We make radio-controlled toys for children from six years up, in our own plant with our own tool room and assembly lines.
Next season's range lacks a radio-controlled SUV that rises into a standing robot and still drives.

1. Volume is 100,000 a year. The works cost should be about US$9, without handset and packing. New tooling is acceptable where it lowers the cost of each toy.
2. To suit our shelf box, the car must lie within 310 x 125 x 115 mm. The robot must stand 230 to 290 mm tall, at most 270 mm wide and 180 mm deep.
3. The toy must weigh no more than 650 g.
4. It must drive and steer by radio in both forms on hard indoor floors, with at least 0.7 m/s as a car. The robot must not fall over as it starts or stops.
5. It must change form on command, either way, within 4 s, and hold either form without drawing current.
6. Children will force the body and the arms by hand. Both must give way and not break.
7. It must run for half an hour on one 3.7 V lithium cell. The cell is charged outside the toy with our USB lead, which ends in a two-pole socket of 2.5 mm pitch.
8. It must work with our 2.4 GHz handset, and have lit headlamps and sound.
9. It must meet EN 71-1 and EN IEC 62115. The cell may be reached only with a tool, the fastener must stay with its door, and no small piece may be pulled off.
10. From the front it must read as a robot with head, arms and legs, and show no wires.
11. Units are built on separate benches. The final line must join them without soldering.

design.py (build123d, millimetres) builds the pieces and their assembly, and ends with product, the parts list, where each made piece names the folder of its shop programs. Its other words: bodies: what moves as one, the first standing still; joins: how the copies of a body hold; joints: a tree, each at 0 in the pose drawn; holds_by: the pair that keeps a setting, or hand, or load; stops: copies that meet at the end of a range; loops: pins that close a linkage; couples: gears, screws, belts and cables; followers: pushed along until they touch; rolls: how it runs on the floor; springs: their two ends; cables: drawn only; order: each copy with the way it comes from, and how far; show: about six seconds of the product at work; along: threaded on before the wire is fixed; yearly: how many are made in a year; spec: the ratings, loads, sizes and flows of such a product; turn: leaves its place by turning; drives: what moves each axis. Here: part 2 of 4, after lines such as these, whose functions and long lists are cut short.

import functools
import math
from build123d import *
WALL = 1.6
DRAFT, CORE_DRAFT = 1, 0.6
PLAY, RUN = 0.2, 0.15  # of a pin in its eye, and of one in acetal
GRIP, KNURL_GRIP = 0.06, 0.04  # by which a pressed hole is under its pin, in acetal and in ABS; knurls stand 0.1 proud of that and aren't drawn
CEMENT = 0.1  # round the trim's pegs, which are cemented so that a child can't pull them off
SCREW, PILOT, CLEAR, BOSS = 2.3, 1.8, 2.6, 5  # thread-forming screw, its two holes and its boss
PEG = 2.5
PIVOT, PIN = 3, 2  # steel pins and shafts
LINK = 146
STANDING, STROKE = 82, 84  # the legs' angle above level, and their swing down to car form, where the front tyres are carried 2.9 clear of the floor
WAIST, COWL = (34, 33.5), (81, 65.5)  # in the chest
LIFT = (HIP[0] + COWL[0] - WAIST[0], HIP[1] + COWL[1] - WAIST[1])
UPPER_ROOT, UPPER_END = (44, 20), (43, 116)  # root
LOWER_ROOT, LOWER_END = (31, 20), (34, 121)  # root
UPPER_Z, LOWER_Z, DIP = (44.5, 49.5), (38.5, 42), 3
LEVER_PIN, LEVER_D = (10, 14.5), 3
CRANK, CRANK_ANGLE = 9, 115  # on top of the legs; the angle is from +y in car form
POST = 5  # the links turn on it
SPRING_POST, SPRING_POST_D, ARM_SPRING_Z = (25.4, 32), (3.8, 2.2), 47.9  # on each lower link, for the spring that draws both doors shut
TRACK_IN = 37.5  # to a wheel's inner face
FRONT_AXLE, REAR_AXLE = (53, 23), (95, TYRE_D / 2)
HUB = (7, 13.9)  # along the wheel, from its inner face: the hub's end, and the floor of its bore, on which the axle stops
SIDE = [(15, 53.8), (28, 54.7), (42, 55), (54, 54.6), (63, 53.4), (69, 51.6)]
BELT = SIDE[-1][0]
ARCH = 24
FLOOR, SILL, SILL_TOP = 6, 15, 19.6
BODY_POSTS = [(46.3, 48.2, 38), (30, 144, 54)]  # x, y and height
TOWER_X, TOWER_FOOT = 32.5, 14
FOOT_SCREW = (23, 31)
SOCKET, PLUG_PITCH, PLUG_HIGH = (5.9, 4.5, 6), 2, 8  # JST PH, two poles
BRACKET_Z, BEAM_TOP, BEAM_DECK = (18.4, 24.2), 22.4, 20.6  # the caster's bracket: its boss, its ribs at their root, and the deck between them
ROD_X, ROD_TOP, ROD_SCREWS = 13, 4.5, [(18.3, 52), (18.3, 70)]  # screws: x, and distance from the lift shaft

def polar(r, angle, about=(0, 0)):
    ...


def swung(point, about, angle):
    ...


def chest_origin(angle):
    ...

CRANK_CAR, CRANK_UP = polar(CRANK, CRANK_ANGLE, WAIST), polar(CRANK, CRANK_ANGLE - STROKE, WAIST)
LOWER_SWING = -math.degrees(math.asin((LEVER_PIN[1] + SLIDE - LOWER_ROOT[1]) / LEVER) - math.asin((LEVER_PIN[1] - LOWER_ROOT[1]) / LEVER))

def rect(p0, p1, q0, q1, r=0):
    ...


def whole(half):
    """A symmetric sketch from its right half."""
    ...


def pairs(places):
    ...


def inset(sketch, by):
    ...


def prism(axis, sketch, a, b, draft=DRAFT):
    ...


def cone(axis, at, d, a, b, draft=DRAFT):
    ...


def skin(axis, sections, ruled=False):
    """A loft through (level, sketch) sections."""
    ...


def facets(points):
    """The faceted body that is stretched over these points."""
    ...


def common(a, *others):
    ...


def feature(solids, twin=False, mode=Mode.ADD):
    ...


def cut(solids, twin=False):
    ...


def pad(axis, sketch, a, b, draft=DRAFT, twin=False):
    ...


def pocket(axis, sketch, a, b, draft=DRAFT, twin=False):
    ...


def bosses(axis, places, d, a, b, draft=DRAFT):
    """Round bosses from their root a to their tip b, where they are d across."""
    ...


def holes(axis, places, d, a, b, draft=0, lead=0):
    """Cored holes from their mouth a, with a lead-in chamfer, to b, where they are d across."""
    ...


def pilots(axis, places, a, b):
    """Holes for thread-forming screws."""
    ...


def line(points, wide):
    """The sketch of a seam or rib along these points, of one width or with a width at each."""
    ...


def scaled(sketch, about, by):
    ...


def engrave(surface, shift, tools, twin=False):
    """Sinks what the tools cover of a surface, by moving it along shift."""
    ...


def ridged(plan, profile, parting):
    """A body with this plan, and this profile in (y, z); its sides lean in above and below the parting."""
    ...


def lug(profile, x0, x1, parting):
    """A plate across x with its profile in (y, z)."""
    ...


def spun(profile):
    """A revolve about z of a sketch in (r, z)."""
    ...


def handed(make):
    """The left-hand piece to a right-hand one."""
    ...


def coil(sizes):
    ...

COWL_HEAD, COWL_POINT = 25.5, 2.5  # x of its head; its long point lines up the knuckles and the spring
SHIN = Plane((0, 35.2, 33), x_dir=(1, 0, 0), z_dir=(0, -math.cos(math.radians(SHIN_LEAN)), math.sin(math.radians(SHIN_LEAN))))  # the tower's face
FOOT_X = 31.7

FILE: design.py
def make_foot_cover():
    ankle = lambda x, front, back=34: whole([(x, back), (x, front, min(4, (back - front) / 2))])
    sole = lambda half, toe, heel, r: [(FOOT_X - half, heel), (FOOT_X - half, toe, r), (FOOT_X + half, toe, r), (FOOT_X + half, heel)]
    foot = lambda w: skin("Z", [(13.5, sole(14.4 - w, 10.5 + w, 26.8 - w, 6 - w)), (21.8 - w / 2, sole(14.1 - w, 11 + w, 27.2 - 1.4 * w, 6 - w)), (24.6 - w, sole(12 - w / 2, 14.5 + w / 2, 26.6 - 1.1 * w, 5)),
                                (26.8 - w, sole(7.5, 19.5, 26.4 - 1.1 * w, 3))], ruled=True)
    toe = lambda w: skin("Z", [(13.5, sole(9.5 - w, 3.3 + w, 18, 8 - w)), (18.5 - w / 2, sole(9.2 - w, 3.8 + w, 17.8, 7.8 - w)), (21.6 - w, sole(7.8 - w / 2, 7 + w / 2, 17.6, 6)), (23.5 - w, sole(5, 11.5, 17.4, 4))], ruled=w > 0)
    with BuildPart() as cover:
        feature(skin("Z", [(17, ankle(39.3, 25.4, 34.4)), (29, ankle(38.8, 25.7, 34.2)), (32.6, ankle(36.3, 26.2, 34.1)), (35.8, ankle(31.8, 32, 34))], ruled=True))
        feature([foot(0), toe(0), prism("Z", sole(10.5, 2, 17, 9), 13.5, 18.1, 3)], twin=True)
        feature(facets([(FOOT_X + s * x, y, z) for s in (1, -1) for x, y, z in ((6, 13.5, 20), (6, 26.5, 20), (5.5, 15, 24.6), (4.2, 20.3, 27.6), (4.4, 26.2, 29.6), (5.6, 20, 26.5))]), twin=True)  # instep
        feature(facets([(FOOT_X + s * x, y, z) for s in (1, -1) for x, y, z in ((1.7, 4.5, 17), (1.7, 14, 17), (1.2, 5, 20.4), (1.2, 8, 23), (1.2, 13, 24.3))]), twin=True)  # rib on the toe cap
        for s in (1, -1):  # lugs on the foot's sides
            feature(facets([(FOOT_X + s * x, y + end * (4.8 - z / 20), z) for end in (1, -1) for x, y, z in ((10, 20, 13.5), (15.1, 20, 13.5), (14.8, 20, 22.4), (12.4, 20, 25.3), (10, 20, 26))]), twin=True)
        engrave(toe(0), (0, 0, -0.5), [prism("Z", line([(FOOT_X + s * 2.2, y), (FOOT_X + s * 5.5, y + 1), (FOOT_X + s * 7, y + 2.6)], 0.9), 25, 19, 2) for y in (6.2, 8.6) for s in (1, -1)], twin=True)
        # shin guards
        pad(SHIN, [(18.7, -2), (32, -2), (30.8, 36.2, 1.5), (19.4, 36.2)], 0.1, 2.2, 0, twin=True)
        pad(SHIN, [(21.5, -1.8), (31.6, -1.8), (30.4, 35.6, 1.5), (24.3, 35.6), (23.9, 34), (22.2, 34)], 1, 2.9, 0, twin=True)
        pad(SHIN, [(22, 0), (31.2, 0), (30.9, 12.5), (27.3, 12.6), (26, 20), (23.6, 27), (22.7, 26)], 2, 3.4, 0, twin=True)
        leaf = ((22.1, 0.4, 3.2), (24, 1.6, 3.2), (26.8, 6.5, 3.2), (28, 12.6, 2.8), (26.3, 20, 2.8), (23.7, 27.2, 2.8), (22.6, 26.2, 2.8), (22.5, 5, 3.9), (25, 7.5, 3.9), (26.5, 13, 3.9), (25.4, 20, 3.9), (23.1, 25.5, 3.9))
        feature(facets([tuple(SHIN.from_local_coords(at)) for at in leaf]), twin=True)  # a leaf on each
        cut([skin("Z", [(17, ankle(37.7, 27, 40)), (28.3, ankle(37.2, 27.3, 40)), (31.3, ankle(35, 27.7, 40))], ruled=True), facets([(s * x, y, z) for s in (1, -1) for x, y, z in ((18, 27.9, 31), (18, 40, 31), (17.9, 32.5, 34.1), (17.9, 40, 34.1))])])
        cut([foot(WALL), toe(WALL)], twin=True)
        pocket("Y", whole([(13.2, 10), (13, BEAM_TOP + 0.3)]), 20, 30, 0)  # over the caster bracket
        bosses("Z", pairs([FOOT_SCREW]), BOSS, 32, SILL)
        pilots("Z", pairs([FOOT_SCREW]), SILL, 30)
    return cover.part


# Rear body and cabin are cut from one greenhouse, as they lie in car form
GREENHOUSE = [(66, 50.1, -63, 148), (82, 44.6, -37.8, 143.2), (94, 39.6, -19.3, 138.8), (98.7, 36.2, -9, 135.4), (100.4, 30.5, 3, 129)]  # z, half width, front, rear
TAIL = [150.8, 152, 151.8, 151.2, 150.2, 148.8]  # at the heights of SIDE
BODY_FRONT, PANEL_X, CABIN_FOOT = 42, 51.8, BELT + 0.4
SHOULDER = (59, 60)  # z of the line along the car's side
SPLIT = ((70.6, BELT), (75, 101))  # (y, z) of the seam between cabin and rear body
CAR_CHEST = chest_origin(STANDING - STROKE)
CAR_COWL = (CAR_CHEST[0] + COWL[0], CAR_CHEST[1] + COWL[1])
FLAP_HALF, FLAP_LONG, FLAP_Z, FLAP_TAIL = 21.4, 40, (-5.5, -3.5), 8.6
KNUCKLES = (15.6, 18.9, 22.4)  # inner faces of the flap's, the chest's and the cabin's, each 3 wide


@functools.cache
def greenhouse(w=0):
    """Its outside, or the face that lies w within."""
    return skin("Z", [(z - w, whole([(0, front + 0.3 * w, 2.5 * x), (x - 0.75 * w, front + x / 4.7 + 0.3 * w, 8 - 0.75 * w), (x - 0.75 * w, rear - 0.75 * w, 12 - 0.75 * w)])) for z, x, front, rear in GREENHOUSE])


def window(axis, sill, head, level):
    """The tool for a window whose head lies at this level; its upper edge is bevelled."""
    return skin(axis, [(level + out, [*sill, *((p, z + 0.6 * out, r) for p, z, r in head)]) for out in (9, -3)], ruled=True)


def past_seam(shift, way):
    (y0, z0), (y1, z1) = SPLIT
    at = lambda z: (y0 + shift + (y1 - y0) * (z - z0) / (z1 - z0), z)
    return prism("X", [at(60), at(105), (way * 200, 105), (way * 200, 60)], -60, 60, 0)


def make_rear_body():
    plan = lambda x, front, rear, r=14: whole([(x, front), (x, rear, r)])
    lower = skin("Z", [(z, plan(x, BODY_FRONT + (z - SILL) / 60, rear)) for (z, x), rear in zip(SIDE, TAIL)])
    axle, pillar = REAR_AXLE, (47, BODY_FRONT + 1)
    with BuildPart() as body:
        feature([lower, common(greenhouse(), past_seam(0, 1))])
        feature(common(prism("Z", rect(41, PANEL_X, BODY_FRONT - 2.4, 44), SILL, 67), prism("Y", [(40, 10), (53, 10), (51, 66, 5), (40, 66)], 38, 46, 0)), twin=True)  # raised panels on the front; the doors shut on their sides
        feature(cone("Z", pillar, 9.9, SILL, 43.3), twin=True)  # pillars
        # side: shoulder line, arch line, windows; tail: window, lamps, plate, bumper line
        arch = line([polar(ARCH + 3.5, a, axle) for a in range(-9, 190, 9)], 0.8)
        engrave(lower, (-0.5, 0, 0), [prism("X", s, 56, 52.8, 0) for s in (rect(45, 139, *SHOULDER), arch)], twin=True)
        pad("X", [(BODY_FRONT + 0.6, SILL_TOP + 0.1), (66.4, SILL_TOP + 0.1), (66.4, 27.6), (BODY_FRONT + 0.6, 27.6)], 53.6, 55.6, 12, twin=True)  # moulding over the sill
        engrave(greenhouse(), (-0.5, 0, 0), [window("X", [(76, 73, 1), (127, 73.5, 2)], [(122.5, 90.5, 3), (78.2, 91, 1)], 41)], twin=True)
        engrave(greenhouse(), (0, -0.5, 0), [window("Y", [(-28, 75, 3), (28, 75, 3)], [(25.4, 90.5, 3), (-25.4, 90.5, 3)], 140.5)])
        engrave(lower, (0, -0.6, 0), [prism("Y", s, 154, 145, 0) for s in (rect(-15, 15, 44, 53, 1), rect(-44, 44, 33, 34), rect(33, 45, 46, 62, 2), rect(-45, -33, 46, 62, 2))])
        cut([skin("Z", [(SILL, plan(52.3, 43.6, 149.2, 12.5)), (60, plan(51.7, 44.4, 148.6, 12.5)), (BELT - WALL, plan(50.2, 44.6, 147.2, 12.5))], ruled=True), common(greenhouse(WALL), past_seam(WALL, 1))])
        cut(cone("Z", pillar, 9.9 - 2 * WALL, SILL, 43.3 - WALL), twin=True)
        pocket("Z", rect(-42.7, 42.7, 30, SPLIT[0][0] + 0.3), SILL, BELT + 0.5, 0.6)  # for the tower and the legs
        pocket("Z", rect(-22.6, 22.6, 55, 78), 60, 102, 0.6)  # for the lift gearbox
        pocket("Z", rect(ROD_X - 0.8, 22.3, 70, LIFT[0] + 3.5), GREENHOUSE[-1][0] - WALL - 1, 102, twin=True)  # for the roof rods
        pad("Z", rect(46.8, 50.2, 44, 50), BELT - 0.2, CABIN_FOOT, twin=True)  # the cabin stops on it in car form
        pocket("X", [(axle[0] - ARCH - 0.6, 10), (axle[0] - ARCH + 0.4, axle[1] + ARCH, ARCH - 1), (axle[0] + ARCH - 0.4, axle[1] + ARCH, ARCH - 1), (axle[0] + ARCH + 0.6, 10)], 45, 60, 0, twin=True)
        pocket("Z", rect(53, 58, 38, axle[0] - ARCH + 2), SILL, SILL_TOP + 0.1, twin=True)  # over the sills
        front, rear = BODY_POSTS
        pad("Z", [(front[0] - 2.6, BODY_FRONT + 1.8), (front[0] + 2.6, BODY_FRONT + 1.8), (front[0] + 2.6, front[1] + 2.6, 2.5), (front[0] - 2.6, front[1] + 2.6, 2.5)], BELT - 1, front[2], CORE_DRAFT, twin=True)
        feature(common(cone("Z", rear, BOSS + 0.3, 90, rear[2], CORE_DRAFT), greenhouse(WALL / 2) + prism("Z", rect(20, 40, 130, 150), 50, 67, 0)), twin=True)
        for at in BODY_POSTS:
            pilots("Z", pairs([at]), at[2], at[2] + 12)
    return body.part


ROD_SEAT = ROD_TOP - 0.35


def make_cabin():
    (y, z), bottom = CAR_COWL, CABIN_FOOT
    finger = z - FLAP_Z[0]
    with BuildPart() as cabin:
        feature(common(greenhouse(), past_seam(-2.7, -1), prism("Z", rect(-60, 60, -70, 80), bottom, 110, 0)))
        # side windows, windscreen and sunroof
        engrave(greenhouse(), (-0.5, 0, 0), [window("X", [(-29, 73, 0.6), (25, 73, 1)], [(26, 91, 1), (-2, 90.5, 4)], 41), window("X", [(32, 73, 1), (66, 73, 1)], [(68.2, 91, 1), (32, 91, 1)], 41)], twin=True)
        engrave(greenhouse(), (0, 0, -0.4), [prism("Z", s, 102, 72, 0) for s in (whole([(0, -46.5, 80), (37, -39, 3), (30, -14, 3), (0, -20, 80)]), rect(-24, 24, 10, 58, 4))])
        cut(greenhouse(WALL))
        pocket("Z", rect(46, 52, 28, 29.4), bottom, bottom + 2.5, 3, twin=True)  # seam at the middle pillar
        pocket("Z", rect(-FLAP_HALF - 0.6, FLAP_HALF + 0.6, -70, y + FLAP_TAIL - 2.9), BELT, 86)  # for the flap
        inside = greenhouse(WALL / 2)
        feature(common(lug([(y - 3.8, 85), (y - 3.3, z - 3.3, 3.2), (y + 3.3, z - 3.3, 3.2), (y + 3.8, bottom), (y + 12, 85)], KNUCKLES[2], KNUCKLES[2] + 3, 85), inside + prism("Z", rect(-30, 30, y - 3.6, y + 10), 55, bottom, 0)), twin=True)
        feature(common(prism("Z", rect(12, 20.4, y + FLAP_TAIL - 2.6, y + FLAP_TAIL - 0.6), 85, finger, CORE_DRAFT), inside), twin=True)  # presses the flap's tail
        feature(common(prism("Z", rect(-KNUCKLES[2] - 1, KNUCKLES[2] + 1, y + FLAP_TAIL - 2.4, y + FLAP_TAIL - 0.8), 85, finger + 1, CORE_DRAFT), inside))  # rib between the knuckles
        for side in (1, -1):
            holes("X", [CAR_COWL], PIVOT + PLAY, side * (KNUCKLES[2] + 2.9), side * (KNUCKLES[2] - 1), lead=0.3)
        pocket("X", [(-70, 60), (y + PIVOT, 60), (y + PIVOT, z + PIVOT, 2.9), (-70, z + PIVOT)], COWL_HEAD + 0.2, 55, 0, twin=True)  # the cowl pin's head passes here
        places = pairs([(x, LIFT[0] - far) for x, far in ROD_SCREWS])
        bosses("Z", places, BOSS - 0.4, 99.4, LIFT[1] + ROD_SEAT, CORE_DRAFT)
        feature(common(prism("Z", rect(ROD_SCREWS[0][0] - 0.75, ROD_SCREWS[0][0] + 0.75, -16, 62), 101, 93.5, CORE_DRAFT), inside), twin=True)  # roof ribs
        pilots("Z", places, LIFT[1] + ROD_SEAT, LIFT[1] + ROD_SEAT + 15)
    return cabin.part


# The legs: x across, y up from the hip pin, z forward

PANEL_BACK, PANEL_IN, PANEL_FACE = 4.5, 7, 8.5
PANEL = whole([(39.4, 32), (39.4, 48), (38.6, 80), (24, 97), (24.8, 102.5), (29, 107.5), (31, 113), (31, 125), (29.8, 128), (29.8, 137.5)])
THIGH_ARM = (TOWER_X + 0.5, 41.4)
BELLY, SPEAKER_Y = whole([(7.4, 89.3), (14.3, 94.6), (15, 103), (16.2, 105.4), (12.9, 111.8), (9.9, 112.8), (0, 120.8)]), 104
BREAST_SCREW, GROIN_SCREW = (20, 128), (6, 67)
WAIST_PEGS, GROIN_PEGS, KNEE_PEGS, THIGH_PEGS, CLIP_PEGS = [(0, 83), (19, 96.5), (-19, 96.5)], [(0, 72), (0, 56)], [(23, 38), (29.5, 39)], [(30, 51), (25.5, 68.5)], [(23.3, 114), (25.6, 110)]
TERRACE = 14
EAR = (3, 6)
CRANK_PIN = polar(CRANK, CRANK_ANGLE - STROKE - (180 - STANDING), (LINK, 0))
LAMP_SOCKET = (-12.5, 128)  # on the back cover, for the nose's plug
EAR_RIB = 12.2  # height of the ribs that carry the waist's ears down to the belly


def groin_top(y):
    return 11 + (y - 41.5) / 10


def crest(base, top, level):
    return facets([*((x, y, level) for x, y in base), *top])


def hollow_of(base, top):
    """The core under a crest."""
    middle = [sum(c[k] for c in base) / len(base) for k in (0, 1)]
    return crest(scaled(base, middle, 0.66), [(*scaled([c[:2]], middle, 0.55)[0], max(c[2] - 2.2, PANEL_FACE + 0.5)) for c in top], PANEL_FACE)


def pegs(axis, places, a, b, d=PEG):
    """Pegs from a to b, with a lead-in at the tip."""
    tip = b - math.copysign(0.3, b - a)
    feature([s for at in places for s in (cone(axis, at, d, a, tip, 0), cone(axis, at, d, tip, b, 40))])


def thigh_rib():
    """Carries the thigh's outer wall on up the panel's back; it is shallow where the arm's bracket lies over it in car form"""
    outer, root, (edge, bend) = THIGH_ARM[1] - 0.2, PANEL_IN + 0.2, PANEL[2]
    plan = [(outer - 1.5, 14), (outer, 14), (outer, 45), (39.2, 49), (edge - 0.2, bend - 0.1), (32.5, 86.8), (31.5, 85.7), (36, bend - 3), (36.7, 56), (37.7, 47), (39.5, 34)]
    side = [(13, -3.8), (13, 2.2), (20.4, 2.2), (33.4, root), (88, root), (88, PANEL_BACK - 0.2), (55, 3.3), (47, 0.8)]
    return ridged(plan, side, root)


def make_leg_panel():
    slope = lambda drop: prism("X", [(35, 0), (90, 0), (90, groin_top(90) - drop), (35, groin_top(35) - drop)], -20, 20, 0)
    dome = lambda w: skin("Z", [(PANEL_IN + (not w), inset(BELLY, w)), (17 - w / 2, inset(BELLY, w + 0.2)), (19.6 - w, scaled(inset(BELLY, w), (0, 103), 0.8)), (20.8 - w, scaled(inset(BELLY, w), (0, 103), 0.55))], ruled=True)
    arm = [(-8.5, 0), (-8.35, 1.7), (-6.3, 3.5), (20, 3.5), (33, PANEL_FACE), (46.5, PANEL_FACE), (47.5, PANEL_BACK), (40, PANEL_BACK), (12, -4), (-6.3, -4), (-8.35, -1.7)]
    y, z = CRANK_PIN
    ear = [(135, EAR_RIB + 0.1), (137.6, EAR_RIB + 0.1), (143, 6.6), (LINK + 3.7, 3.4, 3), (LINK + 4.2, 0), (y + 2.9, z), (y + 2.2, z - 2.9, 2), (y - 2.4, z - 2.9, 2), (LINK - 5, -1.5), (135, PANEL_BACK - 1)]
    with BuildPart() as panel:
        pad("Z", PANEL, PANEL_BACK, PANEL_FACE)
        feature(lug(arm, *THIGH_ARM, 0), twin=True)
        pad("Z", [(37.2, -5), (39.8, 8), (38, 19), (35, 8)], 3, 4, 20, twin=True)
        feature([dome(0), common(prism("Z", whole([(3.5, 41.5), (3.7, 45), (12.6, 61), (15.6, 84.2), (12, 82.2), (8.8, 76.6)]), 8, 17), slope(0))])
        feature(spun([(0, 19), (9.2, 19), (9, 20), (5, 22, 12), (0, 22)]).moved(Pos(0, 101.5)))
        feature([crest(whole([(4.2, 97.8), (2.6, 104.3)]), [(s * x, y, 23.2) for s in (1, -1) for x, y in ((2.6, 99), (1.5, 103))], 21),
                 crest(whole([(2.8, 109.3), (4.3, 116)]), [(s * x, y, z) for s in (1, -1) for x, y, z in ((2.2, 110.3, 21.6), (3.3, 115.3, 21))], 17)])
        bosses("Z", [(0, 116.6)], 4, 17, 21.4, 6)
        louvres = [(6.8 + 0.55 * k, 10.2 + 0.3 * k, 65.5 + 2.1 * k) for k in range(7)]  # beside the groin plate
        feature([prism("Z", line([(x0, up), (x1, up + 1)], 1.1), 12.8, groin_top(up) + 0.7, 3) for x0, x1, up in louvres], twin=True)
        pad("Z", whole([(0, 42.5, 9), (13, 50, 12), (13.6, 58)]), 8, PANEL_FACE + 0.8, 20)
        pad("Z", whole([(6.3, 33), (6.8, 38.4), (16.6, 46.4), (14.2, 56)]), 8, PANEL_FACE + 0.4, 20)
        seams = [(38, 74), (34.6, 75.6), (31, 73.9)], [(38.2, 66.3), (30.3, 63.5)], [(38.3, 58.5), (34.4, 56.9), (30.6, 58.6)], [(38.4, 51), (35.1, 49.4), (33.3, 50.3)], [(40, 44.5), (36.6, 42.2), (35, 43)]
        cut([prism("Z", line(seam, 0.9), PANEL_FACE + 0.1, PANEL_FACE - 0.4, 20) for seam in seams], twin=True)
        feature([prism("Z", rect(x, x + 5, 137, 141), PANEL_BACK + 0.5, PANEL_FACE - 0.3) for x in (10, 18.5)], twin=True)  # collar under the chest
        pad("Z", rect(EAR[0] + 0.15, EAR[1] - 0.15, 114, 136), PANEL_FACE - 0.2, EAR_RIB, twin=True)
        cut([prism("Z", inset(PANEL, 1.35), -5, PANEL_IN, CORE_DRAFT), dome(1.5), common(prism("Z", whole([(0, 48), (10.8, 62), (12.6, 76.5), (9.5, 74.8)]), 6, 17), slope(WALL))])
        cut(common(prism("Z", rect(THIGH_ARM[0] + 1.4, THIGH_ARM[1] - 1.4, 3.3, 45.5), -5, 9), prism("X", [(0, -6), (50, -6), (50, PANEL_IN), (33.4, PANEL_IN), (20.4, 2), (0, 2)], 30, 45, 0)), twin=True)
        pocket("Z", rect(THIGH_ARM[0] + 1.5, THIGH_ARM[1] - 1.5, -6, -3.3), -5, 1.8, twin=True)
        feature([lug(ear, *EAR, 0), prism("Z", rect(EAR[0] + 0.3, EAR[1] - 0.3, 118.6, 136), PANEL_IN + 0.2, PANEL_BACK + 0.1), thigh_rib()], twin=True)
        cut(cone("X", (0, 0), PIVOT + PLAY + 0.15, THIGH_ARM[1] + 0.1, THIGH_ARM[0] - 0.1, CORE_DRAFT), twin=True)
        holes("X", [(LINK, 0)], PIVOT + PLAY, -10, 10)
        holes("X", [CRANK_PIN], PIN - KNURL_GRIP / 2, -10, 10)
        # seats for speaker, back cover and trim
        bosses("Z", pairs([polar(15.2, angle, (0, SPEAKER_Y)) for angle in (50, -75)]), 2, PANEL_IN + 0.5, PANEL_BACK + 0.3)
        bosses("Z", pairs([GROIN_SCREW]), BOSS, groin_top(GROIN_SCREW[1]) - 1, PANEL_BACK)
        pilots("Z", pairs([GROIN_SCREW]), PANEL_BACK, 11.8)
        bosses("Z", pairs([BREAST_SCREW]), BOSS + 0.5, PANEL_IN + 0.5, PANEL_BACK)
        holes("Z", pairs([BREAST_SCREW]), CLEAR, PANEL_FACE, PANEL_BACK, CORE_DRAFT)
        holes("Z", [*WAIST_PEGS, *pairs(KNEE_PEGS + THIGH_PEGS)], PEG + CEMENT, PANEL_FACE, PANEL_IN)
        holes("Z", GROIN_PEGS, PEG + CEMENT, 16, 9)
        holes("Z", pairs([(11, 95.6), (11.2, 98.8), (11.6, 102)]), 1.7, 22, 12, CORE_DRAFT)  # sound holes
    return panel.part


def make_leg_back():
    back = PANEL_BACK - 1.5
    with BuildPart() as cover:
        pad("Z", whole([(29, 32.2, 2), (29, 88), (23.6, 97), (24.4, 102.7), (28.8, 108), (29.4, 134.4, 2)]), PANEL_BACK, back)
        feature(spun([(0, 0.2), (13.6, 0.2, 1.5), (13.9, PANEL_BACK), (13.8, PANEL_IN - 1.1), (0, PANEL_IN - 1.1)]).moved(Pos(0, SPEAKER_Y)))  # clamps the speaker's rim
        holes("Z", [(0, SPEAKER_Y)], 24.4, PANEL_IN - 1.1, 1.7, DRAFT)
        pad("Z", rect(-4.5, 4.5, SPEAKER_Y - 23, SPEAKER_Y - 12.7, 1), back + 0.5, 0.6)
        pocket("Z", rect(-3, 3, SPEAKER_Y - 21.5, SPEAKER_Y - 10), PANEL_IN, 2)  # its leads
        holes("Z", pairs([BREAST_SCREW, GROIN_SCREW]), CLEAR, PANEL_BACK, back)
        (x, y), (wide, deep, _) = LAMP_SOCKET, SOCKET
        seat = inset(rect(x - wide / 2, x + wide / 2, y - deep / 2, y + deep / 2), KNURL_GRIP / 2)
        pad("Z", inset(seat, -1.3), back + 0.5, back - 2.5)
        pocket("Z", seat, back - 2.5, back, 0)
        pocket("Z", rect(x - 2, x + 2, y - 1, y + 1), back, PANEL_BACK, 0)  # for its pins and their leads
    return cover.part


def make_breast_plate():
    edge = whole([(0, 121.3), (10.1, 113.1), (13.2, 112.1), (16.6, 105.4), (15.8, 103.3), (25.2, 103.3), (28.8, 107.6), (30.9, 113), (30.9, 125), (29.7, 128), (29.7, 137.3)])
    room = whole([(0, 123.2), (10.8, 114.5), (14.3, 113.3), (18.4, 104.8), (24.5, 104.8), (29.4, 113), (29.4, 124.7), (28.2, 127.7), (28.2, 135.8)])
    pecs = whole([(0, 121.9), (10.4, 113.6), (28.9, 121.2), (28.9, 136.6)])

    def bulge(w):
        side = Edge.make_spline([Vector(x, 124.5, 7 + r - w) for x, r in ((-32, 9.6), (-18, 13.6), (0, 15.2), (18, 13.6), (32, 9.6))])
        ends = Wire.make_polygon([side @ 1, (32, 124.5, 7), (-32, 124.5, 7), side @ 0], close=False)
        return Solid.revolve(Face(Wire([side, *ends.edges()])), 360, Axis((0, 124.5, 7), (1, 0, 0))).rotate(Axis((0, 124.5, 7), (1, 0, 0)), 180)

    with BuildPart() as plate:
        pad("Z", edge, PANEL_FACE, TERRACE)
        feature(common(prism("Z", pecs, TERRACE - 1, 24, 3), bulge(0)))
        engrave(bulge(0), (0, 0, -0.6), [prism("Z", line([(2.9, 124.6), (2.9, 130), (6.4, 132.6)], 0.9), 24, 16, 1)], twin=True)
        pad("Z", rect(-2.2, 2.2, 123.8, 127.3), 20, 22.9, 8)
        pad("Z", rect(-1.2, 1.2, 122.8, 125.6), 20, 23.4, 5)
        pad("Z", rect(26.3, 29.3, 136, 141), PANEL_FACE, TERRACE - 1, twin=True)
        feature([prism("Z", rect(29.1, 30.7, y0, y1, 0.6), TERRACE - 0.5, TERRACE + 1.2, 6) for y0, y1 in ((113.2, 115.6), (116.6, 124.8))], twin=True)  # pads at the sides
        engrave(bulge(0), (0, 0, -0.6), [prism("Z", rect(x, x + 4.6, 133.4, 136.2), 24, 14.2, 0) for x in (6.8, 14.4)], twin=True)  # the collar's notches
        engrave(bulge(0), (0, 0, -0.6), [prism("Z", line([polar(5.2, angle, (0, 138)) for angle in range(210, 331, 15)], 0.9), 24, 14.2, 0)])  # and its ring
        cut([prism("Z", room, PANEL_FACE, TERRACE - WALL), common(prism("Z", inset(pecs, 1.7), TERRACE - 2, 24, 3), bulge(WALL))])
        pocket("Z", rect(EAR[0] - 0.3, EAR[1] + 0.3, 113, 139), PANEL_FACE, EAR_RIB + 0.3, twin=True)  # over the ears' ribs
        feature(common(cone("Z", BREAST_SCREW, BOSS + 0.4, 21, PANEL_FACE), bulge(WALL / 2)), twin=True)
        pilots("Z", pairs([BREAST_SCREW]), PANEL_FACE, 16.5)
        holes("Z", pairs(CLIP_PEGS), PIN + CEMENT, TERRACE, TERRACE - WALL)
    return plate.part


@functools.cache
def make_right_rib_clip():
    with BuildPart() as clip:
        feature(crest([(24.3, 118.2), (19.8, 115.4), (26.6, 103), (29.2, 103), (30.8, 105.8)], [(24.2, 117.4, 17.6), (20.6, 115.2, 17.6), (24.2, 108.6, 17.8), (28, 110, 17.8), (27.2, 103.8, 16), (29.9, 105.6, 16)], TERRACE))
        pocket("Z", [(24, 116.2), (21.8, 114.9), (22.9, 112.8), (25.1, 114.1)], 18, 17.1, 15)
        pegs("Z", CLIP_PEGS, TERRACE, TERRACE - 2.2, PIN)
    return clip.part

def make_waist_trim():
    edge = whole([(8.5, 77), (11.7, 82.7), (21.1, 88.4), (23.6, 97.6), (21.2, 102.9), (15.4, 102.9), (14.6, 94.4), (7.5, 89)])
    top = facets([(s * x, y, z) for s in (1, -1) for x, y, z in ((30, 70, 0), (30, 110, 0), (7.5, 85.5, 21), (7.5, 91, 20.6), (8.5, 76, 18.2), (15, 95, 19.6), (15, 104, 18), (22, 87, 15.3), (24.5, 98, 14.3), (21.5, 104, 16))])
    with BuildPart() as trim:
        feature(common(prism("Z", edge, PANEL_FACE, 23), top))
        engrave(top, (0, 0, -0.5), [prism("Z", line([(-16 - k, 93.3 - k), (-8, 87.6 - 1.7 * k), (8, 87.6 - 1.7 * k), (16 + k, 93.3 - k)], 0.8), 23, 15, 0) for k in (0, 1)])
        engrave(top, (0, 0, -0.5), [prism("Z", s, 23, 13, 0) for s in (line([(17, 99), (21, 100.8)], 1.2), line([(7.4, 84.5), (6.4, 78.2)], 0.7), line([(16.4, 96.6), (19.4, 96.6), (18, 93.8)], 0.6), line([(18.2, 90.8), (20.2, 89.2)], 0.6))], twin=True)
        cut(common(prism("Z", inset(edge, 1.4), PANEL_FACE, 23), top.moved(Pos(0, 0, -1.9))))
        feature([common(cone("Z", at, 3.6, 22, PANEL_FACE), top.moved(Pos(0, 0, -1))) for at in WAIST_PEGS])
        pegs("Z", WAIST_PEGS, PANEL_FACE, PANEL_IN - 0.5)
    return trim.part


def make_groin_plate():
    on = lambda points: facets([(s * x, y, groin_top(y) + z) for s in (1, -1) for x, y, z in points])
    with BuildPart() as plate:
        feature([on([(8.3, 76.2, 0), (4.2, 60, 0), (7.6, 75.4, 2.6), (3.7, 60.5, 2.4), (3, 74.6, 3.6)]), on([(3.2, 61, 0), (3.2, 42, 0), (1.8, 40, 0), (2.7, 60.8, 2), (2.7, 42.6, 2), (1.4, 41, 1.6)])])
        feature([on([(2.6, y + 0.9, 1), (2.6, y - 0.9, 1), (2.4, y + 0.4, 2.6), (2.4, y - 0.4, 2.6)]) for y in (44.6, 53, 56.6)])
        for at in GROIN_PEGS:
            pegs("Z", [at], groin_top(at[1]) + 1, groin_top(at[1]) - 2.3)
    return plate.part


@functools.cache
def make_right_thigh():
    hip = ([(22.1, 87.8), (24.6, 92), (30.8, 80.6), (28.1, 70), (16.6, 81), (16.6, 84.2)], [(21.6, 86.3, 14), (21, 82.3, 15.6), (29.4, 80.6, 13), (28.6, 75.3, 13.4), (17.6, 82, 13.4), (24.4, 89.6, 12.2), (27.4, 72, 12)])
    ridge = ([(18.5, 41.2), (24.5, 52.8), (26.6, 58), (21, 76), (16.2, 80), (14, 62)], [(20.3, 47.5, 12.8), (23.7, 54, 13.8), (21.3, 61, 15), (17, 59, 14.3), (19.3, 73, 14.2), (16.8, 74, 12.6)])
    with BuildPart() as thigh:
        pad("Z", [(18.4, 39.8), (24.8, 52.2), (34, 42.6), (32.3, 52), (29.4, 56), (30.3, 60.5), (28.4, 65.5), (28.5, 69.6), (31.1, 80.6), (24.6, 92.7), (21.9, 88.1), (16.2, 84.5), (13.6, 62)], PANEL_FACE, 10)
        feature([crest(*hip, 9.8), crest(*ridge, 9.8), crest([(23.2, 74.2), (27.3, 68.3), (24.8, 64.8), (21.4, 72.6)], [(23.2, 73, 13), (26.2, 68.3, 12.4), (24.8, 66.3, 12.6), (22.3, 72.3, 13)], 9.8)])
        pad("Z", rect(26.4, 29.4, 56.6, 64.4, 1.4), 9.8, 12, 8)
        pad("Z", line([(26, 56), (31, 49.6), (32, 46.4)], 1.8), 9.8, 11.4, 15)
        engrave(crest(*ridge, 5), (0, 0, -0.5), [prism("Z", s, 16, 11, 0) for s in ([(20.4, 49), (22.7, 53.8), (20.8, 59.4), (18, 58.2)], line([(16.2, 63), (20.4, 66)], 0.7), line([(16.6, 67.4), (19.8, 70)], 0.7))])
        cut([hollow_of(*hip), hollow_of(*ridge)])
        pegs("Z", THIGH_PEGS, PANEL_FACE, PANEL_IN - 0.5)
    return thigh.part


@functools.cache
def make_right_knee():
    edge = [(24.8, 51.6), (34.3, 41.3), (34.2, 34.2), (32.3, 32.6), (19.3, 32.6), (18.7, 38.7)]
    with BuildPart() as knee:
        feature(crest(edge, [*((x, y, 9.7) for x, y, _ in inset(edge, 0.2)), (26.6, 41.5, 12.8), (25.1, 49, 11.9), (27.4, 33.6, 10.6), (20.5, 38.8, 11.2)], PANEL_FACE))
        pegs("Z", KNEE_PEGS, PANEL_FACE, PANEL_IN - 0.5)
    return knee.part


def make_left_rib_clip():
    return handed(make_right_rib_clip)


def make_left_thigh():
    return handed(make_right_thigh)


def make_left_knee():
    return handed(make_right_knee)


# The chest

NOSE = [(0, 16, 55.5), (0.45, 22, 58.8), (1.1, 28, 61.3), (2, 33.8, 63), (3.2, 39, 64.2), (5.5, 45, 65.6), (8.5, 49.4, 66.7), (12, 52.2, 67.5), (16, 53.8, 68.2), (21, 54.6, 68.8), (28, 55.1, 69.3),
        *((37 + 9 * k, 55.5 + 0.3 * k, 69.8 + 0.38 * k) for k in range(6))]  # y, half width, top
NOSE_WIDEST, HOOD_X = 44, 44.2
FENDER_SEAM = [(24.8, 26), (26.6, 32.6), (31.5, 41), (39, 47.3), (44, 49.6), (44.4, 58), (47, 66.5)]  # (y, z)
GRILLE, GRILLE_FLOOR, GRILLE_PEGS = whole([(24.3, 50.3, 2), (26.6, 61, 0.6)]), 4.6, pairs([(21, 55.5)])
LAMP, LAMP_FLOOR = [(29.4, 52.2, 0.8), (29.4, 54.6), (27.8, 55.6, 1.2), (27.8, 57.8, 1.2), (29.6, 58.8), (30.6, 60.7, 0.8), (49, 60.2, 1), (49.8, 51.6, 1)], ((28, 6.2), (49, 14.3))
LAMP_PEGS, LED_AT, LED_Y = [(32.2, 56.6), (46.3, 56.6)], (39.6, 57.2), 13.2
FOG, FOG_FLOOR, FOG_PEGS = [(29.2, 40.6, 1), (30.9, 46.7, 1.5), (48.6, 46.7, 1), (48.6, 40.5, 1)], ((29, 4), (49, 10.3)), [(34, 43.6), (44, 43.6)]
SLOT = whole([(27, 31.9), (27.6, 32.9), (48.5, 32.9), (48.5, 38.7)])
STRIP_Z, STRIP_PEG_Z, STRIP_SEATS = (34, 37.5), 36.2, [(11, 6.3), (29, 8.2)]  # seats: x and y
NOSE_SCREW, NOSE_SEAT = (24, 11.3), 39.4  # driven from below
NOSE_NECK = (1.1, 3.3, 8.7, 6.4)  # the core that keeps its block from sinking the bumper: half width, front, back and height
HOOD_PEG, HOOD_PEG_D = (25.5, 60.5), 3  # (x, z), at the end of a rib under the hood
WING_Y, WING_X, LEDGE_Z = (58, 60.4), 52.65, 65.9  # the chest cover's cross wall: it takes that peg, stops the door and carries it by its lip
DECK, COVER_Z, SLIDER_HALF = 35, UPPER_Z[1] + 0.3, 14
SKID_TOP = 26.3
CHEST_LUG = (EAR[1] + 0.3, EAR[1] + 3.3)
DECK_RIB = 28.2  # lower edge of the ribs under the deck
SPRING_WIRE, SPRING_R, SPRING_TURNS, SPRING_PITCH, SPRING_LEGS, SPRING_X = 0.5, 2.1, 5.5, 0.55, (6.5, 15.5), 10.5  # returns the flap


@functools.cache
def nose_skin(w=0):
    """The nose, or the room w inside it, lofted from the bumper back."""
    sections = []
    for y, half, top in NOSE:
        half, top = half - w, top - w
        side = [(half * (1 - ((NOSE_WIDEST - z) / 49) ** 2.5) ** 0.4, z) for z in (20, 28, 36)]
        side += [(half * math.cos(math.radians(a)) ** 0.4, NOSE_WIDEST + (top - NOSE_WIDEST) * math.sin(math.radians(a)) ** 0.4) for a in (0, 4.5, 17, 34, 52, 68, 80, 87.5)]
        points = [Vector(x, y + 1.1 * w, z) for x, z in whole([*side, (0, top)])]
        sections.append(Wire([Edge.make_spline(points, parameters=list(range(len(points)))), Edge.make_line(points[-1], points[0])]))
    return Solid.make_loft(sections)


def skin_at(depth):
    return nose_skin().moved(Pos(0, depth, 0))


def floor_y(floor, x):
    (x0, y0), (x1, y1) = floor
    return y0 + (y1 - y0) * (x - x0) / (x1 - x0)


def before(floor, shift=0):
    """All that lies in front of a pocket's slanted floor."""
    return prism("Z", [(20, -5), (60, -5), (60, floor_y(floor, 60) + shift), (20, floor_y(floor, 20) + shift)], 20, 70, 0)


def hood_edge():
    """The hood's rear edge follows the foot of the windscreen."""
    return [(0, 67.6, 120), (44, 76.5), (60, 86)]


def make_nose():
    tip = COWL[0] - FLAP_LONG - 0.8
    with BuildPart() as nose:
        feature([nose_skin(), common(prism("Z", whole([(33, 7), (40, 85)]), 62, 75, 0), nose_skin().moved(Pos(0, 0, 0.45)))])  # with the hood's raised middle
        feature(common(prism("Y", [(23.4, 68), (31, 68), (30.6, 70.8), (23.8, 71.2)], 40, 76, -0.6), nose_skin().moved(Pos(0, 0, 1.5))), twin=True)  # vents on the hood
        pad("Y", rect(-14.2, 14.2, 40.4, 46.7, 0.6), 1, -0.5, 10)  # number plate
        engrave(nose_skin(), (0, 0.5, 0), [prism("Y", whole([(28.1, 48.4, 3), (28.6, 60.6)]), -1, 5, 0)])  # frame of the grille
        cut(nose_skin(WALL))
        feature(common(prism("Y", inset(GRILLE, -1.5), 0, GRILLE_FLOOR + WALL), skin_at(1)))
        feature([common(prism("Y", inset(s, -1.6), 0, 18), skin_at(1), before(floor, WALL)) for s, floor in ((LAMP, LAMP_FLOOR), (FOG, FOG_FLOOR))], twin=True)
        pocket("Y", inset(GRILLE, -0.1), -1, GRILLE_FLOOR)
        cut([common(prism("Y", inset(s, -0.3), -1, 18), before(floor)) for s, floor in ((LAMP, LAMP_FLOOR), (FOG, FOG_FLOOR))], twin=True)
        pocket("Y", SLOT, -1, 13)
        # its edges: bottom, fenders, hood and the opening for the head
        pocket("X", [(-3, 27.1), (90, 25), (90, 10), (-3, 10)], -60, 60, 0)
        pocket("Y", whole([(31.7, 20), (31.7, 27), (30.6, 29)]), -2, 8, 0)
        cut(common(prism("X", [(24.4, 10), *FENDER_SEAM, (48, 80), (95, 80), (95, 10)], 30, 60, 0), prism("Z", [(HOOD_X + 0.6, 15), (70, 15), (70, 95), (HOOD_X - 0.9, 95)], 5, 85, 0)), twin=True)
        pocket("Z", whole([*hood_edge(), (60, 95)]), 55, 80, 0)
        pocket("Z", whole([(FLAP_HALF - 3, tip, 6), (FLAP_HALF + 0.6, 70), (FLAP_HALF + 0.8, 80)]), 60, 80, 0)
        # seats of the inserts, and the screws
        (x, y), (px, pz), end = NOSE_SCREW, HOOD_PEG, WING_Y[0] - PLAY
        block = skin("Y", [(0, rect(x - 2.55, x + 2.55, NOSE_SEAT - 0.1, NOSE_SEAT + 8.2)), (y + 2.5, rect(x - 2.4, x + 2.4, NOSE_SEAT + 0.04, NOSE_SEAT + 8))])
        feature(common(block, skin_at(1)), twin=True)
        half, near, far, high = NOSE_NECK
        pocket("Z", rect(x - half, x + half, near, far), NOSE_SEAT - 0.2, NOSE_SEAT + high, twin=True)
        pilots("Z", pairs([NOSE_SCREW]), NOSE_SEAT - 0.05, NOSE_SEAT + 7)
        feature(common(prism("Y", rect(px - 1.25, px + 1.25, pz - 0.5, 75), GRILLE_FLOOR + 0.2, end, CORE_DRAFT), nose_skin(WALL / 2)), twin=True)
        bosses("Y", pairs([HOOD_PEG]), HOOD_PEG_D + 0.1, GRILLE_FLOOR + 1, end, 0.55)
        pegs("Y", pairs([HOOD_PEG]), end, WING_Y[1] + 1, HOOD_PEG_D)
        feature(cone("Y", LED_AT, 5.6, 8, LED_Y) - before(LAMP_FLOOR, 0.5), twin=True)
        holes("Y", pairs([LED_AT]), 3 + CEMENT, LED_Y, 9)
        holes("Y", GRILLE_PEGS, PEG + CEMENT, GRILLE_FLOOR, GRILLE_FLOOR + WALL)
        seats = [(at, floor_y(floor, at[0])) for places, floor in ((LAMP_PEGS, LAMP_FLOOR), (FOG_PEGS, FOG_FLOOR)) for at in places]
        cut([cone("Y", at, PIN + CEMENT, y - 0.6, y + 2.4, 0) for at, y in seats], twin=True)
    return nose.part


def make_grille():
    edge = inset(GRILLE, 0.15)
    with BuildPart() as grille:
        pad("Y", edge, GRILLE_FLOOR, GRILLE_FLOOR - 1.4)
        feature([common(prism("Y", whole([(x, z - 0.9), (x + 0.3, z + 0.9)]), GRILLE_FLOOR - 1, -1, 4), skin_at(0.7)) for x, z in ((23.6, 51.8), (24.4, 54.4), (25, 57), (25.6, 59.6))])  # slats
        pegs("Y", GRILLE_PEGS, GRILLE_FLOOR, GRILLE_FLOOR + 2.2)
    return grille.part


@functools.cache
def make_right_reflector():
    with BuildPart() as reflector:
        feature(common(prism("Y", inset(LAMP, 0.05), 16, 2, CORE_DRAFT), before(LAMP_FLOOR)) - before(LAMP_FLOOR, -1.4))
        feature(common(cone("Y", LED_AT, 6.6, 12, 7.4, 3), before(LAMP_FLOOR, -0.5)))
        cut([cone("Y", LED_AT, 5, 7.4, 9.4, 20), cone("Y", LED_AT, 3.3, 9, 14, 0)])
        holes("Y", LAMP_PEGS, PIN + PLAY, 2, 16)
    return reflector.part


@functools.cache
def make_right_lens():
    with BuildPart() as lens:
        feature(common(prism("Y", inset(LAMP, 0.05), 13, 0, CORE_DRAFT), skin_at(0.1)) - skin_at(1.7))
        for at in LAMP_PEGS:
            seat = floor_y(LAMP_FLOOR, at[0])
            feature(common(cone("Y", at, 3.6, 0, seat), skin_at(0.8), before(LAMP_FLOOR, -1.4)))  # its shoulder holds the reflector
            pegs("Y", [at], seat - 2.2, seat + 2.2, PIN)
    return lens.part


@functools.cache
def make_right_fog_trim():
    edge = inset(FOG, 0.3)
    with BuildPart() as trim:
        feature(common(prism("Y", edge, 11, 0, CORE_DRAFT), skin_at(0.7), before(FOG_FLOOR)))
        engrave(skin_at(0.7), (0, 0.6, 0), [prism("Y", rect(31.4, 46.6, z - 0.35, z + 0.35), 0, 10, 0) for z in (42.2, 43.6, 45)])
        for at in FOG_PEGS:
            pegs("Y", [at], floor_y(FOG_FLOOR, at[0]) - 0.8, floor_y(FOG_FLOOR, at[0]) + 2.2, PIN)
    return trim.part


def make_bumper_strip():
    middle = sum(STRIP_Z) / 2
    bow = lambda depth: prism("Z", whole([(22, depth, 110), (39.5, depth + 3, 25), (50, depth + 8.3), (50, 20)]), 25, 45, 0)
    with BuildPart() as strip:
        feature(common(prism("Y", rect(-46.8, 46.8, *STRIP_Z, 1), 10, -1, CORE_DRAFT), bow(0.3)) - bow(2))
        engrave(bow(0.3), (0, 0.4, 0), [prism("Y", rect(35.5, 45.3, middle - 0.9, middle + 0.9, 0.7), 0, 9, 0), cone("Y", (19.5, middle), 1.5, -1, 3, 0)], twin=True)
        for x, y in STRIP_SEATS:
            feature(common(cone("Y", (x, STRIP_PEG_Z), 2.5, 0, y, 0.5), bow(1)), twin=True)
            pegs("Y", pairs([(x, STRIP_PEG_Z)]), y, y + 1.9, PIN)
    return strip.part


def make_left_reflector():
    return handed(make_right_reflector)


def make_left_lens():
    return handed(make_right_lens)


def make_left_fog_trim():
    return handed(make_right_fog_trim)


def make_chest_frame():
    """Only its lip and underside show."""
    wall = [(0, 6.4), (22, 7.2), (38, 10.2), (47, 14.6), (50.1, 21)]
    rear, (y, z) = 24.4, WAIST
    skid = [(33.9, 4.4), (39, 5.2), (48.5, 10.6), (52.3, 17), (52.3, 21.5), (48.5, rear), (33.9, rear)]
    with BuildPart() as frame:
        pad("Z", line([*((-x, y) for x, y in wall[:0:-1]), *wall], 1.8), SKID_TOP, NOSE_SEAT - 0.2, CORE_DRAFT)  # black wall behind the bumper's slot
        pad("Z", whole([(0, 0.9), (20, 1.3), (30.2, 2.8), (30.2, 8.7), (22, 7.2), (0, 6.4)]), SKID_TOP, 28.8)  # lip
        pad("Z", [(29.4, 3), (38.6, 4.4), (48.8, 10), (52.5, 16.8), (52.5, 21.7), (48.6, rear + 0.2), (33.7, rear + 0.2), (33.7, 9.3), (29.4, 8.5)], SKID_TOP, 24.6, 3, twin=True)
        feature(facets([*((x, y, 24.8) for x, y in skid), (34.1, rear - 0.3, 19.8), (34.1, 20, 20.3), (45, 23, 21.7)]), twin=True)
        cut(facets([*((x, y, SKID_TOP) for x, y in ((35.6, 14), (39.4, 15.5), (39.4, 23), (35.6, 23))), (35.8, 20, 22.4), (35.8, 22.8, 22), (39, 22.8, 22.6)]), twin=True)
        pad("Z", [UPPER_ROOT, (44.4, 13.6), wall[3], (49.8, 20.6)], SKID_TOP, 39, CORE_DRAFT, twin=True)  # ties it to the outer posts
        pad("Z", whole([*wall[:2], (35.3, 9.7), (35.3, rear)]), SKID_TOP, DECK, CORE_DRAFT)  # deck
        pocket("Z", whole([(0, 7.5), (22, 8.3), (33.7, 10.5), (33.7, 30)]), SKID_TOP, DECK - WALL, CORE_DRAFT)
        pad("Z", whole([(18.5, rear - 1), (SLIDER_HALF + 2, 29), (CHEST_LUG[0] + 0.1, 29), (CHEST_LUG[0] + 0.1, 27.6)]), DECK - WALL, DECK)
        pad("Z", rect(SLIDER_HALF + 0.15, SLIDER_HALF + 1.7, 7, 28.8), DECK, LOWER_Z[0] - 0.3, CORE_DRAFT, twin=True)  # the slider's channel
        feature(lug([(25, DECK - 0.1), (y - 3.7, DECK - 0.1), (y - 3, z + 3.8, 2.2), (y + 3.4, z + 3.8, 3), (y + 3.8, z - 0.1), (y + 3.4, z - 3.8, 3), (y - 3, z - 3.8, 3), (24.8, DECK - WALL)], *CHEST_LUG, DECK - WALL), twin=True)
        # ribs carry the waist's lugs to the front wall and across to the side walls
        web = [(7.2, DECK - 1), (y - 2, DECK - 1), (y - 2, z - 3.6), (rear - 0.5, DECK_RIB + 0.1), (7.2, DECK_RIB + 0.1)]
        feature(lug(web, CHEST_LUG[0] + 0.6, CHEST_LUG[1] - 0.6, DECK - 1), twin=True)
        pad("Z", rect(-34.5, 34.5, rear - 0.2 - WALL, rear - 0.2), DECK - 1, DECK_RIB, CORE_DRAFT)
        holes("X", [WAIST], PIVOT - KNURL_GRIP, -12, 12)
        bosses("Z", pairs([NOSE_SCREW]), 7.1, DECK - 0.2, NOSE_SEAT)
        holes("Z", pairs([NOSE_SCREW]), 4.7, DECK - WALL, NOSE_SEAT - WALL, DRAFT)
        holes("Z", pairs([NOSE_SCREW]), CLEAR, NOSE_SEAT - WALL, NOSE_SEAT)
        cut([tool for x, seat in STRIP_SEATS for tool in (cone("Y", (x, STRIP_PEG_Z), 2.7, seat - 2, seat, 0), cone("Y", (x, STRIP_PEG_Z), PIN + CEMENT, seat, seat + 3, 0))], twin=True)
        for at, foot, root, shoulder in ((UPPER_ROOT, 20, SKID_TOP, HUB_Z[0] - 0.2), (LOWER_ROOT, DECK - WALL, DECK, HUB_Z[1] - 0.2)):
            bosses("Z", pairs([at]), 7, root, shoulder)
            bosses("Z", pairs([at]), POST - 0.1, shoulder, COVER_Z, CORE_DRAFT)
            holes("Z", pairs([at]), 3.4, foot, shoulder - 1.5, DRAFT)
            pilots("Z", pairs([at]), COVER_Z, COVER_Z - 7.5)
    return frame.part


HUB_Z = (42, LOWER_Z[0])  # undersides of the upper and the lower link's hub


def make_chest_cover():
    top, (y, z) = COVER_Z + WALL, COWL
    bar, arm, (near, far) = y - SPRING_R - SPRING_WIRE / 2, KNUCKLES[1] + 3.4, WING_Y
    with BuildPart() as cover:
        pad("Z", whole([(20, 9), (29, 15.6), (47.8, 16.6, 2), (47.8, 24, 3), (36, 37, 3), (arm, 40), (arm, near - 8), (WING_X, near - 2, 1), (WING_X, far + 2, 1), (arm, far + 6),
                        (arm, y + 3.6), (KNUCKLES[1] - 0.6, y + 3.6), (KNUCKLES[1] - 0.6, bar)]), COVER_Z, top)
        pocket("Z", rect(-15, 15, 30, 73, 4), COVER_Z, top)  # the head hangs in it
        feature(lug([(16, top - 0.5), (y + 3.3, top - 0.5), (y + 3, z + 3, 2.9), (y - 2.4, z + 3, 2.9), (70, 60), (52, 60), (30, 54.6), (17, 54)], KNUCKLES[1], KNUCKLES[1] + 3.2, top - 0.5), twin=True)
        # the door's lip rides up this ramp, and lies on the ledge for the last 2 mm of its way
        ledge = [(20, COVER_Z), (WING_X - 0.6, COVER_Z), (50.7, LEDGE_Z - 4), (46.6, LEDGE_Z, 1), (38, LEDGE_Z), (30, 64), (arm + 0.4, 64), (20, 59)]
        feature(common(prism("Y", ledge, near - 1, far + 1, 0), prism("Z", rect(19, 54, near - 0.1, far + 0.1), top - 0.5, LEDGE_Z + 1, CORE_DRAFT)), twin=True)
        holes("Y", pairs([HOOD_PEG]), HOOD_PEG_D + RUN, near - 0.1, far + 1, lead=0.4)
        for side in (1, -1):
            holes("X", [COWL], PIVOT - KNURL_GRIP, side * (KNUCKLES[1] + 3.1), side * (KNUCKLES[1] - 1), lead=0.3)
        pad("Z", rect(-1, 1, 9.4, 25.6), COVER_Z, LOWER_Z[0] - 0.15, CORE_DRAFT)  # holds the slider down
        holes("Z", pairs([UPPER_ROOT, LOWER_ROOT]), CLEAR, COVER_Z, top)
    return cover.part


def crank_slot():
    """The slider's closed slot for the crank's pin, in (y, z)."""
    half = (PIN + RUN) / 2
    return rect(CRANK_CAR[0] - half, CRANK_CAR[0] + half, CRANK_UP[1] - 1.3, WAIST[1] + CRANK + 1.3, 0.8)


def make_slider():
    low, high, (x, y), eye, half = DECK + 0.1, LOWER_Z[0] - 0.3, LEVER_PIN, CRANK_CAR[0], EAR[0] - 0.3
    with BuildPart() as slider:
        pad("Z", rect(-SLIDER_HALF, SLIDER_HALF, 8.4, y + 3.4, 1), low, high, CORE_DRAFT)
        pad("Z", rect(-half, half, y, eye + 3.8), low, high - 0.05, CORE_DRAFT)
        pad("Z", rect(0.1 - half, half - 0.1, eye - 3.9, eye + 3.7), high - 1, WAIST[1] + CRANK + 3, CORE_DRAFT)
        pocket("X", crank_slot(), -5, 5, 0)
        pocket("Z", rect(x - 2.6, x + 2.2, y - LEVER_D / 2 - 0.1, y + LEVER_D / 2 + 0.1, 1.4), low, high, 0, twin=True)  # for the levers' pins
    return slider.part


# The arms

UPPER_PATH, LOWER_PATH = [UPPER_ROOT, (30.6, 36), (30.6, 74), UPPER_END], [LOWER_ROOT, SPRING_POST, (SPRING_POST[0], 80), LOWER_END]  # bowed round the wheel housing
HOUSING_X, HOUSING_R = 35, 26
DOOR_END, DOOR_FOOT = 167.2, 17
BRACKET_X, BRACKET_SEAT, BRACKET_SCREWS = 47, 47.25, [(100, 46), (130, 46)]
FINS = [(UPPER_Z[1] + 0.25, 52), (LOWER_Z[1] + 0.2, UPPER_Z[0] - 0.2), (LOWER_Z[0] - 2.6, LOWER_Z[0] - 0.2)]
FIST_PEGS = [(41, 33), (45, 26.5)]


def link_hub(root, z):
    feature(cone("Z", root, 8.6, z, UPPER_Z[1], CORE_DRAFT))
    holes("Z", [root], POST + 0.05, z, UPPER_Z[1], CORE_DRAFT, lead=0.3)


@functools.cache
def make_right_upper_link():
    path = [(x - UPPER_ROOT[0], y - UPPER_ROOT[1]) for x, y in UPPER_PATH]
    with BuildPart() as link:
        pad("Z", line(path, 4), *UPPER_Z, CORE_DRAFT)
        feature(cone("Z", path[-1], 6.2, *UPPER_Z, CORE_DRAFT))
        link_hub(path[0], HUB_Z[0])
        holes("Z", [path[-1]], PIN + RUN, UPPER_Z[1], UPPER_Z[0], lead=0.3)
    return link.part


@functools.cache
def make_right_lower_link():
    """It tapers, so that it bends evenly when a hand forces the door against the cabin."""
    *path, pin = [(x - LOWER_ROOT[0], y - LOWER_ROOT[1]) for x, y in [*LOWER_PATH, LEVER_PIN]]
    low, high = LOWER_Z
    crank = [(-9, low), (71, low), (71.6, low - DIP, 1), (92.5, low - DIP, 2), (94.5, low), (110, low), (110, high), (91.6, high), (90.4, high - DIP), (74.4, high - DIP), (74, high, 1), (-9, high)]
    with BuildPart() as link:
        feature(common(prism("Z", line(path, (5.6, 5.4, 4, 3.2)), low - DIP - 0.5, high + 0.5, CORE_DRAFT), prism("X", crank, -15, 15, 0)))
        pad("Z", line([path[0], pin], (5.6, 4)), low, high, CORE_DRAFT)  # lever
        feature([cone("Z", path[-1], 6.2, low, high, CORE_DRAFT), cone("Z", pin, 4.8, low, high, CORE_DRAFT)])
        pegs("Z", [pin], low, DECK + 0.6, LEVER_D)
        bosses("Z", [path[1]], SPRING_POST_D[0], high - 0.2, ARM_SPRING_Z - 0.5)  # the spring's eye lies on this shoulder, under the chest cover
        pegs("Z", [path[1]], ARM_SPRING_Z - 0.5, UPPER_Z[1], SPRING_POST_D[1])
        link_hub(path[0], HUB_Z[1])
        holes("Z", [path[-1]], PIN + RUN, high, low, lead=0.3)
    return link.part


# 0.14 N/mm: it pulls with 2.1 N when the doors are shut, which takes up all play and lays them on their stops, and with 4.1 N when they are open
SPRING_EYE = swung(SPRING_POST, LOWER_ROOT, LOWER_SWING)
ARM_SPRING = dict(wire=0.4, outer=3.2, active_coils=80, free_length=32.4, fitted_length=round(2 * SPRING_EYE[0] - SPRING_POST_D[0], 2))


def make_arm_spring():
    return coil(ARM_SPRING)


@functools.cache
def make_right_door():
    def section(top):
        return [(53.9, DOOR_FOOT - 2), (55.2, 42, 150), (53.7, top - 9, 22), (51.2, top - 0.6, 2), (49.6, top - 0.2), (49.6, top - 1.6), (50.2, top - 2, 0.6), (52.1, top - 9.4, 20.5), (53.6, 42, 148), (52.3, DOOR_FOOT - 2)]

    y, z = FRONT_AXLE
    sheet = skin("Y", [(20, section(66.4)), (DOOR_END + 1, section(BELT - 1))], ruled=True)
    edge = [(22, 20.5), (22, 25.2), *((a + 0.6, b - 0.5) for a, b in FENDER_SEAM), (48.2, 72), (DOOR_END, 72), (DOOR_END, DOOR_FOOT), (y + ARCH + 3, DOOR_FOOT), (y + ARCH + 2, 20.5)]
    axle = Plane((0, y, z), x_dir=(0, 0, -1), z_dir=(1, 0, 0)).location
    with BuildPart() as door:
        feature(common(sheet, prism("X", edge, 48, 57, CORE_DRAFT)))
        lip = [(48.4, HOOD_X + 0.5, 67.3), (75, HOOD_X + 0.5, 68), (48.3, 49.9, 66.8), (82, 49.9, 67.1)]
        feature(facets([(x, a, level) for a, x, top in lip for level in (LEDGE_Z + (HOOD_X + 2.5 - x) / 100, top)]))  # lip along the hood
        # wheel housing, with a seam round its middle
        housing = [(0, HOUSING_X), (HOUSING_R - 0.5, HOUSING_X, 6), (HOUSING_R - 0.35, 45), (HOUSING_R - 0.15, 45.2), (HOUSING_R, 53.9), (0, 53.9)]
        feature(common(spun(housing).moved(axle), prism("X", rect(0, 100, 20.7, 60), 54, 34)))
        feature(cone("X", FRONT_AXLE, 16, HOUSING_X + 1.5, HOUSING_X, 10))
        cut(spun([(0, HOUSING_X + 1.5), (HOUSING_R - 1.9, HOUSING_X + 1.5, 4.5), (HOUSING_R - 1.4, 57), (0, 57)]).moved(axle))
        bosses("X", [FRONT_AXLE], 6, HOUSING_X + 1, TRACK_IN + HUB[0] - 0.2)
        holes("X", [FRONT_AXLE], PIVOT + PLAY / 2, HOUSING_X, TRACK_IN + HUB[0], lead=0.3)
        holes("X", FIST_PEGS, PEG + CEMENT, HOUSING_X, HOUSING_X + 2)
        # arch line, seams, fender vents, shoulder line and handles
        seams = [line([polar(ARCH + 3.5, a, FRONT_AXLE) for a in range(0, 100, 9)], 0.8), rect(47, DOOR_END - 2, *(level - CAR_CHEST[1] for level in SHOULDER)), *(rect(a - 0.4, a + 0.4, 21, 56) for a in (84, 138)),
                 *(rect(a, a + 1.4, 30, 50) for a in (88, 91, 94)), *(rect(a, a + 11, 51, 54, 1.2) for a in (123, 152))]
        cut([prism("X", s, 57, 53.4, 0) - sheet.moved(Pos(-0.45, 0, 0)) for s in seams])
        # inside: sill rail, the boss under the mirror's place, and the bracket's bosses
        pad("X", rect(82, DOOR_END - 2, DOOR_FOOT + 0.6, DOOR_FOOT + 2), 53, 50, 3)
        pad("X", rect(82, DOOR_END - 9, 27, 28.2), 53.6, 51, 3)
        pad("X", rect(DOOR_END - 10.4, DOOR_END - 9.1, DOOR_FOOT + 1, 27.8), 53.3, 51.1, 3)
        stop = lambda level: PANEL_X - (level + CAR_CHEST[1] - SILL) * math.tan(math.radians(DRAFT)) + 0.02
        rib = [(x, level, less) for level, outer in ((21, 53.4), (42, 54.2), (57, 53.2)) for x, less in ((outer, 0), (stop(level), 0.08))]
        feature(facets([(x, a, level + less * (40 - level) / 15) for x, level, less in rib for a in (DOOR_END - 1.8 + less, DOOR_END - 0.1 - less)]))  # rib at the rear edge, which shuts on the rear body
        bosses("X", [(104, 60.3)], 6, 52.7, 48)
        holes("X", [(104, 60.3)], 2.8, 48, 51.2, DRAFT)
        bosses("X", [(148, 58.4)], 6, 52.9, 51.5, 20)
        bosses("X", BRACKET_SCREWS, BOSS, 53.9, BRACKET_X + WALL)
        pad("X", rect(86, DOOR_END - 9, BRACKET_SCREWS[0][1] - 0.6, BRACKET_SCREWS[0][1] + 0.6), 53.9, 50)
        pilots("X", BRACKET_SCREWS, BRACKET_X + WALL, 53.8)
    return door.part


@functools.cache
def make_right_bracket():
    """Carries the door on both links; its front end is the forearm."""
    (bx, by), (ex, ey), back = UPPER_END, LOWER_END, BRACKET_X + WALL
    plans = [[(back - 1, by - 9), (bx - 3.6, by - 4.2, 3), (bx - 3.6, by + 4.2, 3), (back - 1, by + 5)],
             [(back - 1, by - 6), (ex - 3.4, ey - 3.6, 3), (ex - 3.4, ey + 3.4, 3), (back - 1, ey + 4)],
             [(back - 1, by - 3), (ex - 3.4, ey - 3.6, 3), (ex - 3.4, ey + 3.4, 3), (back - 1, ey + 4)]]
    with BuildPart() as bracket:
        pad("X", [(80, 27), (83, 27), (108, 30), (134, 30, 2), (134, 52.4, 2), (95, 52.4, 2), (80, 41)], back, BRACKET_X, 0)
        for plan, (z0, z1) in zip(plans, FINS):
            feature(common(prism("Z", plan, z0 - 1, z1 + 1, 0), prism("X", rect(100, 130, z0 - 0.1, z1 + 0.1), back - 0.5, 28, CORE_DRAFT)))
        pad("X", rect(112, 126, 30.4, 32), back - 0.5, 42.5, 2)
        pad("X", rect(by + 2.2, by + 3.9, FINS[0][1] - 0.6, 55, 0.5), back - 0.5, bx - 0.5)  # tab on top
        feature(skin("X", [(back, rect(79.9, 81.7, 27, 41)), (HOUSING_X - 1.9, rect(79.5, 81.3, 27.15, 40.85))]))
        pad("X", [(51, 29, 1), (80.6, 27.2), (80.6, 40.8), (62, 40.6, 6), (51, 37, 1)], HOUSING_X - 0.1, HOUSING_X - 1.7, 8)
        feature(spun([(0, 0), (10.4, 0), (10.1, 1.8, 1.9), (5.5, 2.9, 8), (2.4, 3), (2.2, 3.5), (0, 3.5)]).moved(Pos(HOUSING_X - 0.1, 65, 31) * Rot(0, -90, 0)))  # elbow
        holes("Z", [UPPER_END], PIN - KNURL_GRIP / 2, 53, LOWER_Z[1])
        holes("Z", [LOWER_END], PIN - KNURL_GRIP / 2, UPPER_Z[0], 35)
        holes("X", BRACKET_SCREWS, CLEAR, back, BRACKET_X)
        holes("X", BRACKET_SCREWS, BOSS, BRACKET_X, BRACKET_SEAT, DRAFT)
    return bracket.part
